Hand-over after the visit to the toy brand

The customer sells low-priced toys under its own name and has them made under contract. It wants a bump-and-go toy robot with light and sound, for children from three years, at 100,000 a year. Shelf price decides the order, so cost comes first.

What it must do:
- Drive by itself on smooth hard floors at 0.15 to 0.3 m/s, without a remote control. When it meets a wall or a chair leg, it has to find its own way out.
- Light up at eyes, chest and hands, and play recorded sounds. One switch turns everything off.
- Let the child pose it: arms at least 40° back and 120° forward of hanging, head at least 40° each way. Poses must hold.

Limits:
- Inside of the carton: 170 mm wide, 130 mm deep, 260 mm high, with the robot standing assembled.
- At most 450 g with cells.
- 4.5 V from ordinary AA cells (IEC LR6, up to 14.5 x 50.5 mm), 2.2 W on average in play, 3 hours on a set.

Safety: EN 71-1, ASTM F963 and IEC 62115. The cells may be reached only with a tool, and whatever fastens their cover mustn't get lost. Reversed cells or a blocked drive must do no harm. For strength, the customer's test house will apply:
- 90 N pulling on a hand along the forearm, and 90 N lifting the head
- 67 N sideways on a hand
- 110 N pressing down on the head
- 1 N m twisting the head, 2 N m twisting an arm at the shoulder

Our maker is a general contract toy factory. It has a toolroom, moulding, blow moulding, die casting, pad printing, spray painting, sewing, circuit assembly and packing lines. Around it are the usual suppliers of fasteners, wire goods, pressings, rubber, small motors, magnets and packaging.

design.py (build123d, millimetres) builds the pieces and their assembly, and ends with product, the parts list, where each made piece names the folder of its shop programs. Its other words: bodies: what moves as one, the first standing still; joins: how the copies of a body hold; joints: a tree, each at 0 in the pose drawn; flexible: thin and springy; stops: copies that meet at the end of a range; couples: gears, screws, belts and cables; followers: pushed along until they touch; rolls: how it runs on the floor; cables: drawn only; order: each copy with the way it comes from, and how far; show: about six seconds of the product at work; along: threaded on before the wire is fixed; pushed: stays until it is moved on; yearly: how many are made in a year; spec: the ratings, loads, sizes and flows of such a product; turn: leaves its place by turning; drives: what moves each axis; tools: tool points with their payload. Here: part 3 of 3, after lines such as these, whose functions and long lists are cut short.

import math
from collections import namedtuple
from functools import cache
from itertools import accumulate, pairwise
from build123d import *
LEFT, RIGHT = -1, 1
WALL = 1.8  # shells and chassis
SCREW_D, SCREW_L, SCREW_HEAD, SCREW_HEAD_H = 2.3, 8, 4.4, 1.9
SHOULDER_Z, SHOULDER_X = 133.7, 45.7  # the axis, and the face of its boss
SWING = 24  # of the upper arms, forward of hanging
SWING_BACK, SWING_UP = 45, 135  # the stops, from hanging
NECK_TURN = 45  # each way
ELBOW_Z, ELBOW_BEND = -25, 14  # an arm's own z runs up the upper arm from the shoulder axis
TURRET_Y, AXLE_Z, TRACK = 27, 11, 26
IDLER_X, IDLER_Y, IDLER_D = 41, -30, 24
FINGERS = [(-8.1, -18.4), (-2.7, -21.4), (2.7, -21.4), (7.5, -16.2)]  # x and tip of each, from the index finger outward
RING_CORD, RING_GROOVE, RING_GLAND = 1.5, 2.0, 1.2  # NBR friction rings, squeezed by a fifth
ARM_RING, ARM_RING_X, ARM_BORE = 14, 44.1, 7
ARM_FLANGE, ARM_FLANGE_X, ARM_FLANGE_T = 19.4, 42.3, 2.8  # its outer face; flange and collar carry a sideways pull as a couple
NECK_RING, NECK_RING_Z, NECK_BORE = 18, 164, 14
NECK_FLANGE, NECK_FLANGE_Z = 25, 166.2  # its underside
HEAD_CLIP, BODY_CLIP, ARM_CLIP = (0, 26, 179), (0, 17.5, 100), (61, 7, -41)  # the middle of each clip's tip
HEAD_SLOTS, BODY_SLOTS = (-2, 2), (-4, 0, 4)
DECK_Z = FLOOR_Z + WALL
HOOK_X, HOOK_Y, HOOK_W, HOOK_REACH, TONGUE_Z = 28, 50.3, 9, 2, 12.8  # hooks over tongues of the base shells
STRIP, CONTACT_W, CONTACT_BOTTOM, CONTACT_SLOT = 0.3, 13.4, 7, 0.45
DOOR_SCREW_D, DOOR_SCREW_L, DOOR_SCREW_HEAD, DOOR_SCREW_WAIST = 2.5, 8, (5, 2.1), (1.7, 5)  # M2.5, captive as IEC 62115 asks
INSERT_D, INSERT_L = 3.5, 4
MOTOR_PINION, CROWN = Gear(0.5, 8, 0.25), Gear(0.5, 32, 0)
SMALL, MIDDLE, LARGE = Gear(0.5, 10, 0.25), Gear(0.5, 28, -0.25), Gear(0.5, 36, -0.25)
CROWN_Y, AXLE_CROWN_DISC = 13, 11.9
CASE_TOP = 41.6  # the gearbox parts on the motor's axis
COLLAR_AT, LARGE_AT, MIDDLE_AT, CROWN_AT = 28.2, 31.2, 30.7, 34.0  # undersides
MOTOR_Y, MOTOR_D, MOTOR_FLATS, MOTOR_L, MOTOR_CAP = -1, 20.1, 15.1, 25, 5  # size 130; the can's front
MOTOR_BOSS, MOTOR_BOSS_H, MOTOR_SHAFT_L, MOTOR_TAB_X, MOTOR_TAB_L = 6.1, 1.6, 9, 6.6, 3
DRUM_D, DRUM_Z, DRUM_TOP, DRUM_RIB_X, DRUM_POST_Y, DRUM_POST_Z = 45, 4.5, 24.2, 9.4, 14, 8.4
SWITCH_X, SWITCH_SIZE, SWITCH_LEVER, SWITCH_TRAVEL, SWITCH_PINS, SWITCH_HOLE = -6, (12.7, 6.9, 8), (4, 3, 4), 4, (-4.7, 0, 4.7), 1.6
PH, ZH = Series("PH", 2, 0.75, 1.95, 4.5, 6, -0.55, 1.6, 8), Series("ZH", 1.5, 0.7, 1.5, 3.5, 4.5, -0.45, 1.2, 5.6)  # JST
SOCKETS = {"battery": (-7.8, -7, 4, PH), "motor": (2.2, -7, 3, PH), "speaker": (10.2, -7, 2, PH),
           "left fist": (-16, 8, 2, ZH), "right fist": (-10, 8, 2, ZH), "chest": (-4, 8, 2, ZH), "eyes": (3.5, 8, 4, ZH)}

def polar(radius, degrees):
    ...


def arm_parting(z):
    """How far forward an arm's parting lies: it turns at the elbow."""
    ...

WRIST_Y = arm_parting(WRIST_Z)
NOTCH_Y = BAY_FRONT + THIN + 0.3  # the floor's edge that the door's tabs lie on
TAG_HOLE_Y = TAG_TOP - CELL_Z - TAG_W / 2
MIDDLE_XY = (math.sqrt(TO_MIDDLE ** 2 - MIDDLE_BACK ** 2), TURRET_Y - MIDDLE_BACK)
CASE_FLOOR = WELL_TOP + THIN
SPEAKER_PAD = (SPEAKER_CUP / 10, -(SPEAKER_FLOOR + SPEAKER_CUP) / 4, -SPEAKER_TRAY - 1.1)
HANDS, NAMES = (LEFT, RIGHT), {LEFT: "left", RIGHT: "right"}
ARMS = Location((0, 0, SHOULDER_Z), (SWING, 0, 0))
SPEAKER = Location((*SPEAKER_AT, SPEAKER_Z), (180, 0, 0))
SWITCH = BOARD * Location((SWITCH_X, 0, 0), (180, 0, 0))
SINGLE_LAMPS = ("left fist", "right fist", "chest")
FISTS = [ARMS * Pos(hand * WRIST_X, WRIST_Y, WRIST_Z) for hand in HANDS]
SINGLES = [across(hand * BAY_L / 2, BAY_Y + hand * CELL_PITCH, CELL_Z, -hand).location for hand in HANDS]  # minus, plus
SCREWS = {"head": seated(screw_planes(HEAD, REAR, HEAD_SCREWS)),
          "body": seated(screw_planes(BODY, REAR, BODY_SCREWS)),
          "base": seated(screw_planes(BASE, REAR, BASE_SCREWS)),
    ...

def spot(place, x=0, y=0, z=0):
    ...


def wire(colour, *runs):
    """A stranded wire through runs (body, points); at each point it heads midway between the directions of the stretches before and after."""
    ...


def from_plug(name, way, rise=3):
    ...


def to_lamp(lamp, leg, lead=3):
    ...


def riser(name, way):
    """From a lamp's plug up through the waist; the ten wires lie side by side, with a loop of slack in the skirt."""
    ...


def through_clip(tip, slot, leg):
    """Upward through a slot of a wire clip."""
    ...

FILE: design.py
def eye_wire(eye, leg):
    way = 2 * eye + leg
    x, end = (way - 1.5) * 1.3, to_lamp(eye, leg)
    return wire(("red", "black")[leg], ("frame", [*riser("eyes", way), (x + 6, -2, 93), (x + 5, -5, 115), (x + 2, -4, 135), (x, -1, 152), (x, 0, NECK_FLANGE_Z + WALL)]),
                ("head", [(x, 4, 175), (x, 13, 175), (x, 22, 173), *through_clip(HEAD_CLIP, HEAD_SLOTS[eye], leg), (end[0][0] / 2, 22, 188), (end[0][0], 11, 196), *end]))


def chest_wire(leg):
    clip, end = through_clip(BODY_CLIP, BODY_SLOTS[1], leg), to_lamp(2, leg)
    return wire(("red", "black")[leg], ("frame", [*riser("chest", leg), (clip[0][0], 13, 89), *clip, (clip[0][0], 13, 109), (end[0][0], 6, 116), *end]))


def fist_wire(hand, leg):
    w, lamp = (leg - 0.5) * 1.2, 3 + (hand == RIGHT)
    clip = through_clip(BODY_CLIP, BODY_SLOTS[1 + hand], leg)
    on_parting = lambda points: [(x, arm_parting(z) + w, z) for x, z in points]
    inside = [*on_parting([(ARM_FLANGE_X, 0), (47, 0), (51.6, -2.6), (53, -8), (53.3, -13), (56.5, -21), (59.5, -30)]), *through_clip(ARM_CLIP, 0, leg)[::-1],
              *on_parting([(59, -51), (58.3, -58), (59.3, -63.5)]), (62.6, WRIST_Y + w * 1.6, -66.6)]
    return wire(("red", "black")[leg],
                ("frame", [*riser(NAMES[hand] + " fist", leg), (clip[0][0], 13, 89), *clip, (hand * 10 + w, 13, 115), (hand * 20, w + 3, 130),
                           (hand * 29, w, SHOULDER_Z + 0.5), (hand * 34, w, SHOULDER_Z)]),
                (NAMES[hand] + " arm", [*(spot(ARMS, hand * x, y, z) for x, y, z in inside), to_lamp(lamp, 1 - leg)[1]]))


def battery_wire(pole):
    tag = spot(SINGLES[1 - pole], 0, TAG_HOLE_Y, STRIP / 2)
    way = [(43, 10, 31), (38, 0, 30), (33, tag[1], 26)] if pole == 0 else [(43, 15, 33), (36, 0, 33), (26, -26, 27), (14, -36, 25), (-10, tag[1], 25), (-22, tag[1], 25)]
    return wire(("red", "black")[pole], ("frame", [*from_plug("battery", -pole), *way, tag]))


def motor_wire(pole):
    x, y = (1 - 2 * pole) * MOTOR_TAB_X, MOTOR_Y - MOTOR_L - MOTOR_TAB_L + 0.5
    way = [(41, 20 + 3 * pole, 33 + 2 * pole), (33, 2, 35 + pole), (24, -20 - 2 * pole, 33), (17, -30 - 2 * pole, 31), (x + 4, y - 1.5 - 2 * pole, 32), (x, y - 1, 37)]
    return wire(("red", "black")[pole], ("frame", [*from_plug("motor", -pole), *way, (x, y, CASE_TOP - 1)]))


def speaker_wire(pole):
    x, y, z = spot(SPEAKER, (1 - 2 * pole) * SPEAKER_PAD[0], SPEAKER_PAD[1], SPEAKER_PAD[2] - 0.2)
    way = [(40.5, 34 + 1.5 * pole, 31), (32, 37 + pole, 34), (18, 40 + pole, 35), (0, 41 + pole, 35), (-20, 39 + pole, 35), (x + 6, y + 6, 28), (x, y + 1, 19), (x, y, z + 3)]
    return wire("yellow", ("frame", [*from_plug("speaker", pole), *way, (x, y, z)]))


# ================================================================ product
def made(material, finish, name):
    return {"folder": name.lower().replace(" ", "_"), "material": material, "finish": finish}


def connector(name):
    """The entries of a socket and its plug."""
    _, _, ways, series = SOCKETS[name]
    header, amps, grams = {PH: (f"B{ways}B-PH-K", 2, 0.06), ZH: (f"B{ways}B-ZR", 1, 0.03)}[series]
    return [{"bought": f"JST {what}, {amps} A", "material": "PA6", "finish": "white plastic", "grams": round(ways * grams, 2)}
            for what in (f"{header} header, {ways} pins", f"{series.name}R-{ways} plug with crimp contacts")]


def screws(group):
    first = sum(len(places) for places in list(SCREWS.values())[:list(SCREWS).index(group)])
    return [f"Screw-{first + k + 1}" for k in range(len(SCREWS[group]))]


def put(names, way=None, travel=0):
    return {"put": [names] if isinstance(names, str) else names, **({"from": list(way), "travel": travel} if way else {})}


def group(name, *steps):
    return {"group": name, "steps": list(steps)}


def arm_group(hand):
    name, k = NAMES[hand].capitalize(), HANDS.index(hand) + 1
    behind, along = (0, *polar(-1, SWING)), (0, *polar(1, SWING + 90))
    return [group(f"{name} hand", put(f"{name} fist-1"), put(f"LED-{3 + k}", along, 20)),
            group(f"{name} arm", put(f"{name} arm front-1"), put(f"@{name} hand", behind, 40), put(f"{name} arm rear-1", behind, 45),
                  put(screws(NAMES[hand] + " arm"), behind, 25), put(f"Arm friction ring-{k}", (-hand, 0, 0), 15))]


def hinge(name, on, at, axis, **more):
    return {"name": name, "type": "hinge", "on": on, "moves": more.pop("moves", name), "at": list(at), "axis": list(axis), **more}


X, Y, Z = (1, 0, 0), (0, 1, 0), (0, 0, 1)
BACK_X, BACK_Y, BACK_Z = (-1, 0, 0), (0, -1, 0), (0, 0, -1)
WHITE = "#e6dae0 plastic"

MADE = [("ABS", WHITE, ["Chassis", "Battery door", "Base rear", "Base front", "Body rear", "Body front", "Head rear", "Head front",
                        "Left arm rear", "Left arm front", "Right arm rear", "Right arm front"]),
        ("PC", "#1470e0 translucent plastic", ["Left fist", "Right fist", "Chest lens"]),
        ("PC", "#142a58 translucent plastic", ["Visor"]),
        ("ABS", "black plastic", ["Gearbox case", "Gearbox lid", "Turret drum", "Turret cover"]),
        ("acetal (POM)", "white plastic", ["Motor pinion", "Middle gear", "Clutch collar", "Turret pinion"]),
        ("PA6", "yellow plastic", ["Crown wheel", "Clutch wheel", "Axle crown"]),
        ("PP", "grey plastic", ["Drive wheel", "Idler wheel"]),
        ("TPE", "black rubber", ["Tyre"]),
        ("cold-heading steel C10C", "nickel", ["Upright shaft", "Drive axle", "Idler axle", "Gear pin"]),
        ("brass C260", "nickel", ["Single contact", "Bridge contact"]),
        ("stainless steel 304", "stainless steel", ["Clutch spring"]),
        ("spring steel", "nickel", ["Cell spring"]),
        ("FR4", "green", ["Sound board"])]
MOTOR_UNIT = "small brushed DC motor 130 with knurled shaft, 4.5 V, 11000 rpm free, 1 mN m, 1.2 A stalled"
SWITCH_UNIT = "slide switch SPDT 2 A, 12.7 x 6.9, 4 mm travel, lever 4"
SPEAKER_UNIT = "small loudspeaker 28 x 5, 32 ohm, 0.5 W"
SHOULDER_RANGE = [-SWING_BACK - SWING, SWING_UP - SWING]
FIST_TIP = min(tip for _, tip in FINGERS)
ALONG_FOREARM = [0, *polar(1, SWING + ELBOW_BEND - 90)]
CONNECTORS = {"battery": ("Battery socket", "Battery plug"), "motor": ("Motor socket", "Motor plug"), "speaker": ("Socket", "Plug"),
              "chest": ("Lamp socket", "Lamp plug"), "eyes": ("Head socket", "Head plug")}
MATED = [(f"{header}-{k + 1}", f"{plug}-{k + 1}") for name, (header, plug) in CONNECTORS.items() for k in range(len(SINGLE_LAMPS) if name in SINGLE_LAMPS else 1)]
BASE_PLUGS, FIGURE_PLUGS = [plug for _, plug in MATED[:3]], [plug for _, plug in MATED[3:]]
ratio = lambda gear, mate: gear.teeth / mate.teeth

product = {
    "name": "Bump-and-go toy robot with light and sound",
    "yearly": 100000,
    "pieces": {
        **{name: made(material, finish, name) for material, finish, names in MADE for name in names},
        "Screw": {"bought": f"TAPPING {SCREW_D}x{SCREW_L}"},
        "Door screw": {"bought": f"captive pan head screw M{DOOR_SCREW_D} x {DOOR_SCREW_L} with waisted shank, cross recess", "material": "steel", "finish": "zinc steel", "grams": 0.5,
                       "threads": [{"male": True, "d": DOOR_SCREW_D, "pitch": 0.45, "from": [0, 0, -DOOR_SCREW_WAIST[1]], "to": [0, 0, -DOOR_SCREW_L]}]},
        "Door insert": {"bought": f"INSERT M{DOOR_SCREW_D}x{INSERT_L}"},
        "Thrust washer": {"bought": "ISO7089 M2"},
        "Arm friction ring": {"bought": f"ORING {ARM_RING}x{RING_CORD}", "material": "rubber NBR"},
        "Neck friction ring": {"bought": f"ORING {NECK_RING}x{RING_CORD}", "material": "rubber NBR"},
        "Cell": {"bought": "CELL AA"},
        "LED": {"bought": "LED 3"},  # blue
        "Motor": {"bought": MOTOR_UNIT, "material": "steel", "finish": "zinc steel", "grams": 16.6},
        "Motor shaft": {"bought": MOTOR_UNIT, "material": "steel", "finish": "steel", "grams": 0.27},
        "Switch body": {"bought": SWITCH_UNIT, "material": "zinc steel", "finish": "zinc steel", "grams": 1.54},
        "Switch lever": {"bought": SWITCH_UNIT, "material": "pom", "finish": "black plastic", "grams": 0.3},
        "Speaker basket": {"bought": SPEAKER_UNIT, "material": "zinc steel", "finish": "zinc steel", "grams": 5.2},
        "Speaker cone": {"bought": SPEAKER_UNIT, "material": "paper or polyester film", "finish": "black", "grams": 0.16, "flexible": True},
        "Speaker gasket": {"bought": SPEAKER_UNIT, "material": "grey board", "finish": "grey", "grams": 0.08},
        "Speaker terminals": {"bought": SPEAKER_UNIT, "material": "epoxy board with solder pads", "finish": "green", "grams": 0.03},
        **{piece: entry for name, pair in CONNECTORS.items() for piece, entry in zip(pair, connector(name))},
    },
    "bodies": {
        "frame": ["Chassis-1"],
        "head": ["Head rear-1", "Head front-1", "Visor-1", "LED-1", "LED-2", *screws("head")],
        "left arm": ["Left arm rear-1", "Left arm front-1", "Left fist-1", "LED-4", "Arm friction ring-1", *screws("left arm")],
        "right arm": ["Right arm rear-1", "Right arm front-1", "Right fist-1", "LED-5", "Arm friction ring-2", *screws("right arm")],
        "turret": ["Turret drum-1", "Turret cover-1", "Thrust washer-1", *screws("turret")],
        "drive wheels": ["Drive axle-1", "Axle crown-1", "Drive wheel-1", "Drive wheel-2", "Tyre-1", "Tyre-2"],
        # The clutch wheel is loose on the shaft. It rides over the collar's teeth at 7.3 N x 4.2 x tan(40 + friction angle):
        # 35 to 46 mN m for a friction of 0.15 to 0.3. Here it turns with them
        "upright shaft": ["Upright shaft-1", "Clutch spring-1", "Clutch wheel-1", "Clutch collar-1", "Turret pinion-1"],
        "middle gear": ["Middle gear-1"],
        "crown wheel": ["Crown wheel-1"],
        "rotor": ["Motor shaft-1", "Motor pinion-1"],
        "left idler": ["Idler wheel-1"],
        "right idler": ["Idler wheel-2"],
        "switch": ["Switch lever-1"],
    },
    "joins": [  # gears and wheels are pressed on knurls, up to a collar, a step or the floor of their bore; the contacts' barbs bite into their slots
        ["Motor pinion-1", "Motor shaft-1", "press"], ["Clutch collar-1", "Upright shaft-1", "press"], ["Turret pinion-1", "Upright shaft-1", "press"],
        ["Axle crown-1", "Drive axle-1", "press"],
        *([f"Gear pin-{k}", "Gearbox case-1", "press"] for k in (1, 2)),
        *([f"Drive wheel-{k}", "Drive axle-1", "press"] for k in (1, 2)),
        *([f"Tyre-{k}", f"Drive wheel-{k}", "press"] for k in (1, 2)),
        *([f"Idler axle-{k}", "Chassis-1", "snap"] for k in (1, 2)),
        ["Door insert-1", "Chassis-1", "press"],
        *([f"{kind} contact-{k}", "Chassis-1", "press"] for kind in ("Single", "Bridge") for k in (1, 2)),
        ["Cell spring-1", "Single contact-1", "solder"], ["Cell spring-2", "Bridge contact-2", "solder"], ["Cell spring-3", "Bridge contact-1", "solder"],
        *([f"LED-{k + 1}", seat, "glue"] for k, seat in enumerate(["Visor-1", "Visor-1", "Chest lens-1", "Left fist-1", "Right fist-1"])),
        ["Visor-1", "Head front-1", "glue"], ["Chest lens-1", "Body front-1", "glue"], ["Speaker gasket-1", "Chassis-1", "glue"],
        ["Switch body-1", "Sound board-1", "solder"], *([header, "Sound board-1", "solder"] for header, _ in MATED),
        *([plug, header, "press"] for header, plug in MATED),
    ],
    "joints": [
        hinge("turret", "frame", (0, TURRET_Y, DRUM_TOP), Z),  # it runs on the upright shaft, under a loose thrust washer
        hinge("drive wheels", "turret", (0, TURRET_Y, AXLE_Z), BACK_X),
        hinge("upright shaft", "frame", (0, TURRET_Y, CASE_FLOOR), Z),
        hinge("middle gear", "frame", (*MIDDLE_XY, MIDDLE_AT), Z),
        hinge("crown wheel", "frame", (0, CROWN_Y, CROWN_AT), Z),
        hinge("rotor", "frame", (0, MOTOR_Y, CASE_TOP), Y),
        *(hinge(NAMES[hand] + " idler", "frame", (hand * IDLER_X, IDLER_Y, IDLER_D / 2), BACK_X) for hand in HANDS),
        hinge("neck", "frame", (0, 0, NECK_RING_Z), Z, moves="head", range=[-NECK_TURN, NECK_TURN], holds_by=["Neck friction ring-1", "Head rear-1"]),
        *(hinge(NAMES[hand] + " shoulder", "frame", (hand * ARM_RING_X, 0, SHOULDER_Z), X, moves=NAMES[hand] + " arm", range=SHOULDER_RANGE,
                holds_by=[f"Arm friction ring-{k + 1}", "Body rear-1"]) for k, hand in enumerate(HANDS)),
        {"name": "switch", "type": "slide", "on": "frame", "moves": "switch", "at": list(spot(SWITCH, z=SWITCH_SIZE[2])), "axis": list(Y), "range": [0, SWITCH_TRAVEL]},
    ],
    "stops": [
        *({"joint": "neck", "at": way * NECK_TURN, "between": ["Head rear-1", "Body front-1"]} for way in (-1, 1)),
        *({"joint": NAMES[hand] + " shoulder", "at": end, "between": [NAMES[hand].capitalize() + " arm front-1", shell]}
          for hand in HANDS for end, shell in zip(SHOULDER_RANGE, ("Body front-1", "Body rear-1"))),
    ],
    "couples": [
        {"follows": "middle gear", "drive": "upright shaft", "ratio": -ratio(LARGE, SMALL), "between": ["Middle gear-1", "Clutch wheel-1"]},
        {"follows": "crown wheel", "drive": "middle gear", "ratio": -ratio(MIDDLE, SMALL), "between": ["Crown wheel-1", "Middle gear-1"]},
        {"follows": "rotor", "drive": "crown wheel", "ratio": -ratio(CROWN, MOTOR_PINION), "between": ["Motor pinion-1", "Crown wheel-1"]},
    ],
    # The last stage is a geared differential, shaft = turret + 1.2 x wheels: the wheels take the motion until the robot is blocked,
    # and then the turret does. The crown stands here as pushed on by the pinion's teeth
    "followers": [{"joint": "drive wheels", "between": ["Axle crown-1", "Turret pinion-1"], "pushed": True}],
    # One motor, 1 mN m at 7100 rpm on 4.1 V, geared 40.3:1 at 60 % efficiency; the clutch slips at the peak.
    "drives": [{"joint": "upright shaft", "by": ["Motor-1", "Motor shaft-1"], "rated": 0.024, "peak": 0.045, "speed": 1050}],
    "tools": [{"on": f"{NAMES[hand].capitalize()} fist-1", "at": list(spot(fist, z=FIST_TIP)), "payload_kg": 0} for hand, fist in zip(HANDS, FISTS)],  # closed fists
    "rolls": {"along": list(Y), "wheels": [["drive wheels", "Tyre-1", "Tyre-2"], ["left idler", "Idler wheel-1"], ["right idler", "Idler wheel-2"]], "driven_by": "drive wheels"},
    # Supply: one rail, 4.5 V from three AA cells, 0.45 A running and 1.3 A at most; wires are 28 AWG, the plugs of battery and motor bear 2 A.
    #   cells -> battery plug J1 -> MOSFET Q2, against reversed cells -> slide switch SW1 (the only stop: it cuts everything) -> resettable fuse F1, 0.75 A -> rail
    #   motor: by its own resettable fuse F2 (holds 0.35 A, trips at 0.7 A) and plug J2, with C3 and D1 across it; it has no brake and no encoder.
    #     It takes 0.3 A running, 0.45 A for the second in which the turret swivels, and stalled 0.9 A from fresh cells or 0.7 A from half-used ones.
    #   speaker: voice chip U1 through transistor Q1, by plug J3;  no sensors
    #   five blue LEDs: outputs of U1 by plugs J4 to J7, back through R1 to R5; 11 mA each from fresh cells, 6 mA at 1.2 V a cell, 4 mA at 1.1 V
    # Each lamp comes on a finished lead with its plug. The leads of fists and chest are pressed into their clips while the shells lie open;
    # the eyes' plug drops straight down through neck and waist. All four are plugged in from behind before the base is closed.
    "cables": [*(battery_wire(pole) for pole in (0, 1)), *(motor_wire(pole) for pole in (0, 1)), *(speaker_wire(pole) for pole in (0, 1)),
               *(fist_wire(hand, leg) for hand in HANDS for leg in (0, 1)), *(eye_wire(eye, leg) for eye in (0, 1) for leg in (0, 1)),
               *(chest_wire(leg) for leg in (0, 1))],
    "order": [
        *(group(f"wheel {k}", put(f"Drive wheel-{k}"), put(f"Tyre-{k}", way, 10)) for k, way in ((1, X), (2, BACK_X))),
        group("axle", put("Drive axle-1"), put("Axle crown-1", X, 20), put("@wheel 1", BACK_X, 12), put("@wheel 2", X, 12)),
        group("clutch", put("Upright shaft-1"), put("Clutch spring-1", BACK_Z, 30), put("Clutch wheel-1", BACK_Z, 25), put("Clutch collar-1", BACK_Z, 22)),
        group("motor", put(["Motor-1", "Motor shaft-1"]), put("Motor pinion-1", Y, 12)),
        group("drive", put("Gearbox case-1"), put("@clutch", Z, 35), put("Thrust washer-1", BACK_Z, 15), put("Turret drum-1", BACK_Z, 25),
              put("Turret pinion-1", BACK_Z, 20), put("@axle", BACK_Z, 25), put("Turret cover-1", BACK_Z, 15), put(screws("turret"), BACK_Z, 15),
              put("Middle gear-1", Z, 20), put("Gear pin-1", Z, 20), put("Crown wheel-1", Z, 20), put("Gear pin-2", Z, 20),
              put("@motor", Z, 25), put("Gearbox lid-1", Z, 15), put(screws("lid"), Z, 20)),
        *(group(f"contact {k + 1}", put(plate), put(f"Cell spring-{k + 1}", way, 10))
          for k, (plate, way) in enumerate((("Single contact-1", X), ("Bridge contact-2", BACK_X), ("Bridge contact-1", X)))),
        *(group(f"idler {k}", put(f"Idler axle-{k}"), put(f"Idler wheel-{k}", X, 15)) for k in (1, 2)),
        group("board", put("Sound board-1"), put(["Switch body-1", "Switch lever-1"], BACK_Z, 10), put([header for header, _ in MATED], Z, 10)),
        *arm_group(LEFT), *arm_group(RIGHT),
        group("chest light", put("Chest lens-1"), put("LED-3", BACK_Y, 12)),
        group("eyes", put("Visor-1"), put(["LED-1", "LED-2"], BACK_Y, 12)),
        group("face", put("Head front-1"), put("@eyes", BACK_Y, 40)),
        group("figure", put("Body front-1"), put("@chest light", BACK_Y, 35), put("@Left arm", BACK_Y, 40), put("@Right arm", BACK_Y, 40),
              put("Body rear-1", BACK_Y, 50), put(screws("body"), BACK_Y, 40), put("Neck friction ring-1", Z, 12),
              put("@face", Y, 45), put("Head rear-1", BACK_Y, 50), put(screws("head"), BACK_Y, 50), put("Base front-1", Y, 70)),
        put("Chassis-1"), put("Door insert-1", Z, 15),
        *(put(f"@contact {k}", BACK_Z, 30) for k in (1, 2, 3)), put("Single contact-2", BACK_Z, 30),
        put(["Speaker basket-1", "Speaker cone-1", "Speaker gasket-1", "Speaker terminals-1"], Z, 25),
        put("@idler 1", BACK_Z, 25), put("@idler 2", BACK_Z, 25),
        put("@board", Z, 30), put(screws("board"), Z, 20),
        put("@drive", Z, 35), put(screws("drive"), Z, 25),
        put(BASE_PLUGS, Z, 12),
        {"put": ["@figure"], "path": [[0, HOOK_REACH + 0.4, 0], [0, 0, 50]]},
        {"put": FIGURE_PLUGS, "path": [[0, 0, 11], [0, -90, 0]]},
        put("Base rear-1", BACK_Y, 90), put(screws("base"), BACK_Y, 85),
        put(["Cell-1", "Cell-2", "Cell-3"], BACK_Z, 25),
        {"put": ["Battery door-1"], "turn": {"at": [0, NOTCH_Y, DECK_Z], "axis": list(X), "angle": 12}, "path": [[0, -3, -0.7], [0, 0, -15]]},
        put("Door screw-1", BACK_Z, 15),
    ],
    "show": [
        {"light": True, "seconds": 0.4},
        {"move": {"upright shaft": 720}, "seconds": 1.3, "steady": True},
        {"move": {"upright shaft": 900, "turret": 180, "neck": 40}, "seconds": 0.8},
        {"move": {"left shoulder": 100, "right shoulder": -50, "neck": -40}, "seconds": 1.2},
        {"move": {"upright shaft": 1080, "turret": 360, "left shoulder": -50, "right shoulder": 100}, "seconds": 1.2},
        {"move": {"upright shaft": 1800, "left shoulder": 0, "right shoulder": 0, "neck": 0}, "seconds": 1.3},
    ],
    "spec": {"grams": 340, "size": [154, None, 236], "volts": 4.5, "watts": 2.2, "run_hours": 3,
             # EN 71-1 pulls with 90 N and presses with 110 N, ASTM F963 pulls across a limb with 67 N; a hand twists the head with 1 N m and an arm with 2
             "loads": [{"on": "Right fist-1", "newtons": 90, "way": ALONG_FOREARM}, {"on": "Head front-1", "newtons": 90, "way": list(Z)},
                       {"on": "Right fist-1", "newtons": 67, "way": list(X)}, {"on": "Head rear-1", "newtons": 110, "way": list(BACK_Z)},
                       {"joint": "neck", "newton_metres": 1}, {"joint": "right shoulder", "newton_metres": 2}]},
}
